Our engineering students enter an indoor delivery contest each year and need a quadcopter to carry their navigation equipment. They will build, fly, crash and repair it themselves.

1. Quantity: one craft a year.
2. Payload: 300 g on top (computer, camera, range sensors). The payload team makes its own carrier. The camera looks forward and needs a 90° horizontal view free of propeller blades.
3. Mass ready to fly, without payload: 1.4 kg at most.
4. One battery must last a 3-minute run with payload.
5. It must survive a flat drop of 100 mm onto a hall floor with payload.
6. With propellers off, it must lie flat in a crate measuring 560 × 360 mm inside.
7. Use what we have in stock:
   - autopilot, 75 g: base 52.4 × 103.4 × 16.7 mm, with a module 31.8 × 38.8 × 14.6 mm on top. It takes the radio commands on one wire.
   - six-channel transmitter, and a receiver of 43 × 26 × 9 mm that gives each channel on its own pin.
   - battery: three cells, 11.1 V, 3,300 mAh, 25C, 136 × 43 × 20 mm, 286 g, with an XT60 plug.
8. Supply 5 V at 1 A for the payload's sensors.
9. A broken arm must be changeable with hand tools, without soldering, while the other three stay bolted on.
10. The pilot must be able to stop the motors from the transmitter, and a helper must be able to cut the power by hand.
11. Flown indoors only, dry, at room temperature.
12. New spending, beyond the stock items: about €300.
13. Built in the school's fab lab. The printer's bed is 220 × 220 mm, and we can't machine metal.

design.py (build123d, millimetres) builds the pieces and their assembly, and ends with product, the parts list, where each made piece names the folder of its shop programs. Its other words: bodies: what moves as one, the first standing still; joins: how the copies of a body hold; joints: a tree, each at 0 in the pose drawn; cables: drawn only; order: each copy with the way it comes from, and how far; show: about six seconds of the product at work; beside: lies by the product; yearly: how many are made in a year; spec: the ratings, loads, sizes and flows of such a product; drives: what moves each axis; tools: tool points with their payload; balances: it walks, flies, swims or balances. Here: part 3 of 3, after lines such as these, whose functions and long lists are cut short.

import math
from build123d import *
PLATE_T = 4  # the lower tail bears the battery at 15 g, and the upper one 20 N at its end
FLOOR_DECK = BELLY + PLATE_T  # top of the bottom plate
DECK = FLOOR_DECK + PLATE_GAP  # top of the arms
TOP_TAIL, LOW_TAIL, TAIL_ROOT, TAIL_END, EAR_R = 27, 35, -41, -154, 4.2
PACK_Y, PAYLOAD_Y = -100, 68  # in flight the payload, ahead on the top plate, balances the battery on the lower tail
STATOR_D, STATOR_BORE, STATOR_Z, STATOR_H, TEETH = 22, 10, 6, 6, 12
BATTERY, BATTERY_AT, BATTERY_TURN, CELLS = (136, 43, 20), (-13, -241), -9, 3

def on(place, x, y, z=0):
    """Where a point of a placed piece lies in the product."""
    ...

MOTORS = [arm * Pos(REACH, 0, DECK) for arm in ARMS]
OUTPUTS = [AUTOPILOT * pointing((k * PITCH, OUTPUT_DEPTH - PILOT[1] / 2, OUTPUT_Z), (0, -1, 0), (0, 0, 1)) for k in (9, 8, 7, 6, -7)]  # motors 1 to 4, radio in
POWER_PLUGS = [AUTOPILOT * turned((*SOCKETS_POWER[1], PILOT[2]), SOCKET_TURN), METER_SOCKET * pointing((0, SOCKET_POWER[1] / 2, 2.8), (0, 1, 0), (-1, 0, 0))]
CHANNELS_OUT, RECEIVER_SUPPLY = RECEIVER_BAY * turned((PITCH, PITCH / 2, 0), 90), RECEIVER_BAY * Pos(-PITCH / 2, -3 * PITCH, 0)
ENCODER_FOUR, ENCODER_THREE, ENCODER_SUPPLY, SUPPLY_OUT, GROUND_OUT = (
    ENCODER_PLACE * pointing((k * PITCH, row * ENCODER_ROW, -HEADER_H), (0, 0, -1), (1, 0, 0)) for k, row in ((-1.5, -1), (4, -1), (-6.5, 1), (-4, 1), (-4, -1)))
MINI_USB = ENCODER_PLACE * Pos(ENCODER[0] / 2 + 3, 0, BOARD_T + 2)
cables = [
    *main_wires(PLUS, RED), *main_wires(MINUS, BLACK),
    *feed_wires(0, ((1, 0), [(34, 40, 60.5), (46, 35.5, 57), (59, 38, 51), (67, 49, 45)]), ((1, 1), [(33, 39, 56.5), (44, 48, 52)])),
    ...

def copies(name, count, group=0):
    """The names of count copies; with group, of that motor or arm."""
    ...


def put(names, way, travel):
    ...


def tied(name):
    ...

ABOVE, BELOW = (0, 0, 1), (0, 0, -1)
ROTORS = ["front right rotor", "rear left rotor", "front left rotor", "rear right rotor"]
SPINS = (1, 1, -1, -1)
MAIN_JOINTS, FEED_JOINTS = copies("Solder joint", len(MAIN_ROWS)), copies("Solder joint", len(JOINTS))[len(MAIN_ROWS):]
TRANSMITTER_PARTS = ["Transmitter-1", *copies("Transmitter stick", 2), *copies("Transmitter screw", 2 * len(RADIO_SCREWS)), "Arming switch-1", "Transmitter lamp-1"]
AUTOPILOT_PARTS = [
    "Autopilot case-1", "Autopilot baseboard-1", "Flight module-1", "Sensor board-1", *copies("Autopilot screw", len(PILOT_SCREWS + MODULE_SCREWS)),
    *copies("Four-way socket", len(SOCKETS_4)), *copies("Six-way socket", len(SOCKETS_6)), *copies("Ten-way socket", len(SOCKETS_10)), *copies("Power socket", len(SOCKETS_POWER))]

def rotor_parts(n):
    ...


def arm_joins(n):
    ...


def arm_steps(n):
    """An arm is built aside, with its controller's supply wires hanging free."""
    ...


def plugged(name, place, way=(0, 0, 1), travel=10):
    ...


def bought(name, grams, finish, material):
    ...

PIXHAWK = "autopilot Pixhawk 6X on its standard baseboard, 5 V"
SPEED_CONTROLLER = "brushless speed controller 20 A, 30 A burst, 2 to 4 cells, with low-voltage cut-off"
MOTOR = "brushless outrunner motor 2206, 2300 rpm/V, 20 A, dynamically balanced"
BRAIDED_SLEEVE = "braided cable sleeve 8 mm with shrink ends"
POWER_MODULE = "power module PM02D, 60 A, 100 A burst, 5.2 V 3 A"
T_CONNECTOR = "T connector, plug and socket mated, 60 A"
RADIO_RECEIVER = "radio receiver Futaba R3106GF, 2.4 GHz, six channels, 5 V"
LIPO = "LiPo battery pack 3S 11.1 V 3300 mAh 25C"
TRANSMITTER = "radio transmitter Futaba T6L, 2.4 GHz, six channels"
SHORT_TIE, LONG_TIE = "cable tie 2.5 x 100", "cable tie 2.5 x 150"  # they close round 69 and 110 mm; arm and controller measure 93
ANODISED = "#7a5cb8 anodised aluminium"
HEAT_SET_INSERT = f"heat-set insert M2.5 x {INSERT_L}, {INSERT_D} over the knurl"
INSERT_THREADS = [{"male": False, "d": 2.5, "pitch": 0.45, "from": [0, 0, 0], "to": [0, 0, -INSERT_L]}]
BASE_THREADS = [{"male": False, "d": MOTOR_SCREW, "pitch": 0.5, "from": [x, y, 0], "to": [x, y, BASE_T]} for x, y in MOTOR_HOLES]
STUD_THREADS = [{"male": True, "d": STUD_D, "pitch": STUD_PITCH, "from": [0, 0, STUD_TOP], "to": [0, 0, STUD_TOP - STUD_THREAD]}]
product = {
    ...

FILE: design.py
    # This is the bench state. For flight it takes four propellers, a strap round the battery and the lower tail, and one through the upper tail's
    # slots round the power module and the coiled main lead; none of these is fitted.
    "balances": True,  # it flies, once propellers are fitted
    "pieces": {
        "Arm": {"folder": "arm", "material": "PETG", "finish": "#232326 plastic"},
        "Top plate": {"folder": "top_plate", "material": "acrylic", "finish": "clear"},
        "Bottom plate": {"folder": "bottom_plate", "material": "acrylic", "finish": "clear"},
        "Foam pad": {"folder": "foam_pad", "material": "foam", "finish": "black foam"},
        "Foam foot": {"folder": "foam_foot", "material": "foam", "finish": "black foam"},
        "Board shield": {"folder": "board_shield", "material": "PC", "finish": "black plastic"},
        "Distribution board": {"folder": "distribution_board", "material": "FR4", "finish": "black plastic"},
        "Top insert": {**bought(HEAT_SET_INSERT, 0.12, "brass", "brass C360"), "threads": INSERT_THREADS},
        "Bottom insert": {**bought(HEAT_SET_INSERT, 0.12, "brass", "brass C360"), "threads": INSERT_THREADS},
        "Top screw": {"bought": "ISO4762 M2.5x8", "finish": "blackened steel"},
        "Bottom screw": {"bought": "ISO4762 M2.5x8", "finish": "blackened steel"},
        "Motor screw": {"bought": "ISO7380 M3x8", "finish": "blackened steel"},
        "Motor washer": {"bought": "ISO7089 M3", "finish": "blackened steel"},
        "Motor base": {**bought(MOTOR, 5, ANODISED, "aluminium 7075-T6"), "threads": BASE_THREADS},
        "Stator": bought(MOTOR, 7, "#2c3a30 paint", "electrical steel M270-35A"),
        "Winding": bought(MOTOR, 5, "copper", "copper"),
        "Bearing outer ring": bought(MOTOR, 0.45, "steel", "bearing steel 100Cr6"),
        "Bearing inner ring": bought(MOTOR, 0.15, "steel", "bearing steel 100Cr6"),
        "Bell": {**bought(MOTOR, 3.5, ANODISED, "aluminium 7075-T6"), "threads": STUD_THREADS},
        "Yoke": bought(MOTOR, 5.9, "#3c1530 paint", "mild steel S235"),
        "Magnet": bought(MOTOR, 0.35, "nickel", "neodymium"),
        "Shaft": bought(MOTOR, 1.1, "stainless steel", "stainless steel 420"),
        "Thrust washer": bought(MOTOR, 0.03, "brass", "brass C260"),
        "Shaft clip": bought(MOTOR, 0.08, "blackened steel", "spring steel"),
        "Controller sleeve": bought(SPEED_CONTROLLER, 1.5, "black plastic", "PVC"),
        "Controller board": bought(SPEED_CONTROLLER, 23.5, "#1d3a28 plastic", "FR4"),
        "Inner tie": bought(LONG_TIE, 0.3, "white plastic", "PA6"),
        "Outer tie": bought(LONG_TIE, 0.3, "white plastic", "PA6"),
        "Rear tie": bought(LONG_TIE, 0.3, "white plastic", "PA6"),
        "Receiver tie": bought(LONG_TIE, 0.3, "white plastic", "PA6"),
        "Braid tie": bought(SHORT_TIE, 0.2, "black plastic", "PA6"),
        "Board tie": bought(SHORT_TIE, 0.2, "black plastic", "PA6"),
        "Solder joint": bought("solder SAC305, Sn96.5Ag3Cu0.5", 0.15, "tin", "solder"),
        "Encoder tie": bought("cable tie 1.8 x 100", 0.15, "black plastic", "PA6"),
        "Braid": bought(BRAIDED_SLEEVE, 0.4, "#6a2c9a plastic", "PET"),
        "Braid cuff": bought(BRAIDED_SLEEVE, 0.15, "black plastic", "PVC"),
        "Braid boot": bought(BRAIDED_SLEEVE, 0.15, "black plastic", "PVC"),
        "Bullet connector": bought("bullet connector pair 2 mm, 25 A, sleeved", 0.6, "black plastic", "brass C360"),
        "Autopilot case": bought(PIXHAWK, 30, "#26282b paint", "aluminium 6061-T6"),
        "Autopilot baseboard": bought(PIXHAWK, 18, "#1d3a28 plastic", "FR4"),
        "Flight module": bought(PIXHAWK, 15, "#26282b paint", "aluminium 6061-T6"),
        "Sensor board": bought(PIXHAWK, 8, "#1d3a28 plastic", "FR4"),
        "Autopilot screw": bought(PIXHAWK, 0.05, "stainless steel", "stainless steel 304"),
        "Four-way socket": bought(PIXHAWK, 0.2, "#c9bfa0 plastic", "PA6"),
        "Six-way socket": bought(PIXHAWK, 0.2, "#c9bfa0 plastic", "PA6"),
        "Ten-way socket": bought(PIXHAWK, 0.3, "#c9bfa0 plastic", "PA6"),
        "Power socket": bought(PIXHAWK, 0.4, "#b39c70 plastic", "PA6"),
        "Servo plug": bought("servo plug, 3 ways, 2.54 mm", 0.4, "black plastic", "PA6"),
        "Power plug": bought("CLIK-Mate plug, 6 ways, 2 mm", 0.6, "white plastic", "PA6"),
        "Receiver": bought(RADIO_RECEIVER, 7.8, "#1e2024 plastic", "ABS"),
        "Receiver lamp": bought(RADIO_RECEIVER, 0.01, "#58e020 plastic", "PC"),
        "Encoder board": bought("Arduino Nano board, 5 V", 7, "#22303a plastic", "FR4"),
        "Receiver plug": bought("jumper plug, 6 ways, 2.54 mm", 0.8, "black plastic", "PA6"),
        "Encoder plug": bought("jumper plug, 4 ways, 2.54 mm", 0.5, "black plastic", "PA6"),
        "Supply plug": bought("jumper plug, 2 ways, 2.54 mm", 0.3, "black plastic", "PA6"),
        "Single plug": bought("jumper plug, 1 way, 2.54 mm", 0.15, "black plastic", "PA6"),
        "Jumper connector": bought("jumper connector pair, 1 way", 0.3, "#303338 plastic", "PA6"),
        "Jumper sleeve": bought("cable sleeve 4 x 14", 0.1, "white plastic", "PVC"),
        "Mini USB plug": bought("mini USB plug", 4, "black plastic", "PVC"),
        "USB plug": bought("USB A plug", 6, "black plastic", "PVC"),
        "Power module": bought(POWER_MODULE, 12, "#2a2e33 plastic", "FR4"),
        "Power module socket": bought(POWER_MODULE, 0.5, "#d8c4a0 plastic", "PA6"),
        "Power module sleeve": bought(POWER_MODULE, 1, "clear", "PVC"),
        "XT60 connector": bought("XT60 connector, plug and socket mated, 60 A", 7, "#e8b028 plastic", "PA6"),
        "XT60 cap": bought("cable cap for an XT60 connector", 0.7, "#55595e plastic", "PA6"),
        "T connector": bought(T_CONNECTOR, 3.5, "#8c2030 plastic", "PA6"),
        "T connector tab": bought(T_CONNECTOR, 0.3, "tin", "brass C260"),
        "Red sleeve": bought("shrink sleeve 5 x 16", 0.2, "#c8203c plastic", "PVC"),
        "Black sleeve": bought("shrink sleeve 5 x 16", 0.2, "black plastic", "PVC"),
        "Green sleeve": bought("shrink sleeve 5 x 16", 0.2, "#1f7a70 plastic", "PVC"),
        "Battery": bought(LIPO, 34, "black plastic", "PVC"),
        "Battery cell": bought(LIPO, 84, "aluminium", "lithium polymer pouch"),
        "Balance plug": bought("JST XH plug, 4 ways, with guard", 2, "white plastic", "PA6"),
        "Transmitter": bought(TRANSMITTER, 410, "#1b2024 plastic", "ABS"),
        "Transmitter stick": bought(TRANSMITTER, 3, "aluminium", "aluminium 6061-T6"),
        "Transmitter screw": bought(TRANSMITTER, 0.2, "blackened steel", "cold-heading steel C10C"),
        "Arming switch": bought(TRANSMITTER, 4, "chrome", "brass C360"),
        "Transmitter lamp": bought(TRANSMITTER, 0.1, "#f01828 plastic", "PC"),
    },
    "bodies": {"frame": ["Bottom plate-1"], **{rotor: rotor_parts(n) for n, rotor in enumerate(ROTORS)}},
    "joints": [{"name": f"motor {n + 1}", "type": "hinge", "on": "frame", "moves": rotor, "at": list(on(MOTORS[n], 0, 0, STATOR_Z)), "axis": [0, 0, 1]} for n, rotor in enumerate(ROTORS)],
    # 2300 rpm/V is 0.0042 N m per ampere: 15 A rated, 20 A peak, 25,500 rpm unloaded at 11.1 V.
    # On 6 inch propellers that is about 5.7 N a rotor, 1.6 times the weight with payload, and 6.5 N for a rotor at its peak.
    "drives": [{"joint": f"motor {k}", "by": [f"Stator-{k}", f"Yoke-{k}"], "rated": 0.06, "peak": 0.08, "speed": 153000, "brake": False} for k in (1, 2, 3, 4)],
    "tools": [{"on": "Top plate-1", "at": [0, PAYLOAD_Y, DECK + PLATE_T], "payload_kg": 0.3}],  # computer, camera and range sensors
    "joins": [
        *(join for n in range(4) for join in arm_joins(n)),
        ["Foam foot-1", "Bottom plate-1", "glue"],  # adhesive on its upper face
        # The foam pads are adhesive on both faces.
        *([pad, held, "glue"] for pad in copies("Foam pad", 2) for held in ("Bottom plate-1", "Autopilot case-1")),
        ["Foam pad-3", "Distribution board-1", "glue"], ["Foam pad-3", "Board shield-1", "glue"],
        *([tie, held, "tie"] for tie in copies("Board tie", 2) for held in ("Distribution board-1", "Top plate-1")),
        *([joint, "Distribution board-1", "solder"] for joint in MAIN_JOINTS + FEED_JOINTS),
        ["Receiver tie-1", "Receiver-1", "tie"], ["Receiver tie-1", "Top plate-1", "tie"],
        # Jumper and servo plugs hold by their sprung contacts, and the two power plugs by a latch; all come off by hand
        *([plug, "Autopilot case-1", "press"] for plug in copies("Servo plug", len(OUTPUTS))),
        ["Power plug-1", "Power socket-2", "press"], ["Power plug-2", "Power module socket-1", "press"],
        ["Receiver plug-1", "Receiver-1", "press"], ["Supply plug-1", "Receiver-1", "press"],
        *([plug, "Encoder board-1", "press"] for plug in ("Encoder plug-1", "Servo plug-6", "Supply plug-2", *copies("Single plug", 2))),
        ["Encoder tie-1", "Encoder board-1", "tie"], ["Encoder tie-1", "Arm-1", "tie"],
        ["Power module sleeve-1", "Top plate-1", "rests"],
    ],
    "cables": cables,
    "beside": TRANSMITTER_PARTS,
    "order": [
        {"put": ["Bottom plate-1"]},
        put(["Foam foot-1"], BELOW, 8),
        put(copies("Foam pad", 2), ABOVE, 10), put(AUTOPILOT_PARTS, ABOVE, 30),
        *(plugged(plug, place) for plug, place in zip(copies("Servo plug", len(OUTPUTS)), OUTPUTS)), put(["Power plug-1"], ABOVE, 20),
        *(step for n in range(4) for step in arm_steps(n)),
        put(["Top plate-1"], ABOVE, 40), put(copies("Top screw", 16), ABOVE, 15),
        {"group": "board", "steps": [  # with the T plug's short lead, whose joints are trimmed and inspected before they are covered
            {"put": ["Distribution board-1"]}, put(MAIN_JOINTS, ABOVE, 15), put(["Foam pad-3"], BELOW, 10), put(["Board shield-1"], BELOW, 10)]},
        put(["@board"], ABOVE, 20), tied("Board tie-1"), tied("Board tie-2"),
        put(FEED_JOINTS, ABOVE, 15),  # the controllers' wires are soldered, and can be unsoldered, from above through the window
        put(["Receiver-1", "Receiver lamp-1"], ABOVE, 20), tied("Receiver tie-1"), plugged("Receiver plug-1", CHANNELS_OUT), plugged("Supply plug-1", RECEIVER_SUPPLY),
        {"group": "encoder", "steps": [
            {"put": ["Encoder board-1"]}, plugged("Encoder plug-1", ENCODER_FOUR), plugged("Servo plug-6", ENCODER_THREE), plugged("Supply plug-2", ENCODER_SUPPLY),
            plugged("Single plug-1", SUPPLY_OUT), plugged("Single plug-2", GROUND_OUT), plugged("Mini USB plug-1", MINI_USB, (1, 0, 0))]},
        put(["@encoder"], ABOVE, 30), tied("Encoder tie-1"),
        # The connectors and sleeves below are soldered or shrunk onto their wires, and hang on them
        put([*copies("Bullet connector", 12), *copies("Jumper connector", 2), "Jumper sleeve-1", "USB plug-1"], ABOVE, 60),
        put(["Power module-1", "Power module socket-1", "Power module sleeve-1"], ABOVE, 20), plugged("Power plug-2", POWER_PLUGS[1]),
        put(["T connector-1", *copies("T connector tab", 2), "XT60 connector-1", "XT60 cap-1", *copies("Red sleeve", 2), *copies("Black sleeve", 2)], ABOVE, 30),
        put(["Battery-1", *copies("Battery cell", CELLS)], ABOVE, 30), put(["Balance plug-1"], ABOVE, 30),
        put(["XT60 connector-2", "XT60 cap-2", *copies("Green sleeve", 2)], ABOVE, 30),
        put(TRANSMITTER_PARTS, ABOVE, 90),
    ],
    "show": [
        *({"move": {f"motor {n + 1}": spin * 360}, "seconds": 0.6} for n, spin in enumerate(SPINS)),
        {"move": {f"motor {n + 1}": spin * 2880 for n, spin in enumerate(SPINS)}, "seconds": 3.6, "steady": True},
    ],
    "spec": {
        "grams": 1100, "volts": 11.1, "mates": [[f"Bell-{k}", "M5"] for k in (1, 2, 3, 4)],
        "loads": [
            *({"on": f"Arm-{n + 1}", "newtons": 6.87, "way": [0, 0, 1], "at": list(on(MOTORS[n], 0, 0))} for n in range(4)),
            {"on": "Bottom plate-1", "newtons": 42, "way": [0, 0, -1], "at": [0, PACK_Y, FLOOR_DECK]},  # the battery in a landing at 15 g
            {"on": "Top plate-1", "newtons": 20, "way": [0, 0, -1], "at": [0, TAIL_END + EAR_R, DECK + PLATE_T]}],  # a thumb on the tail's end
    },
}
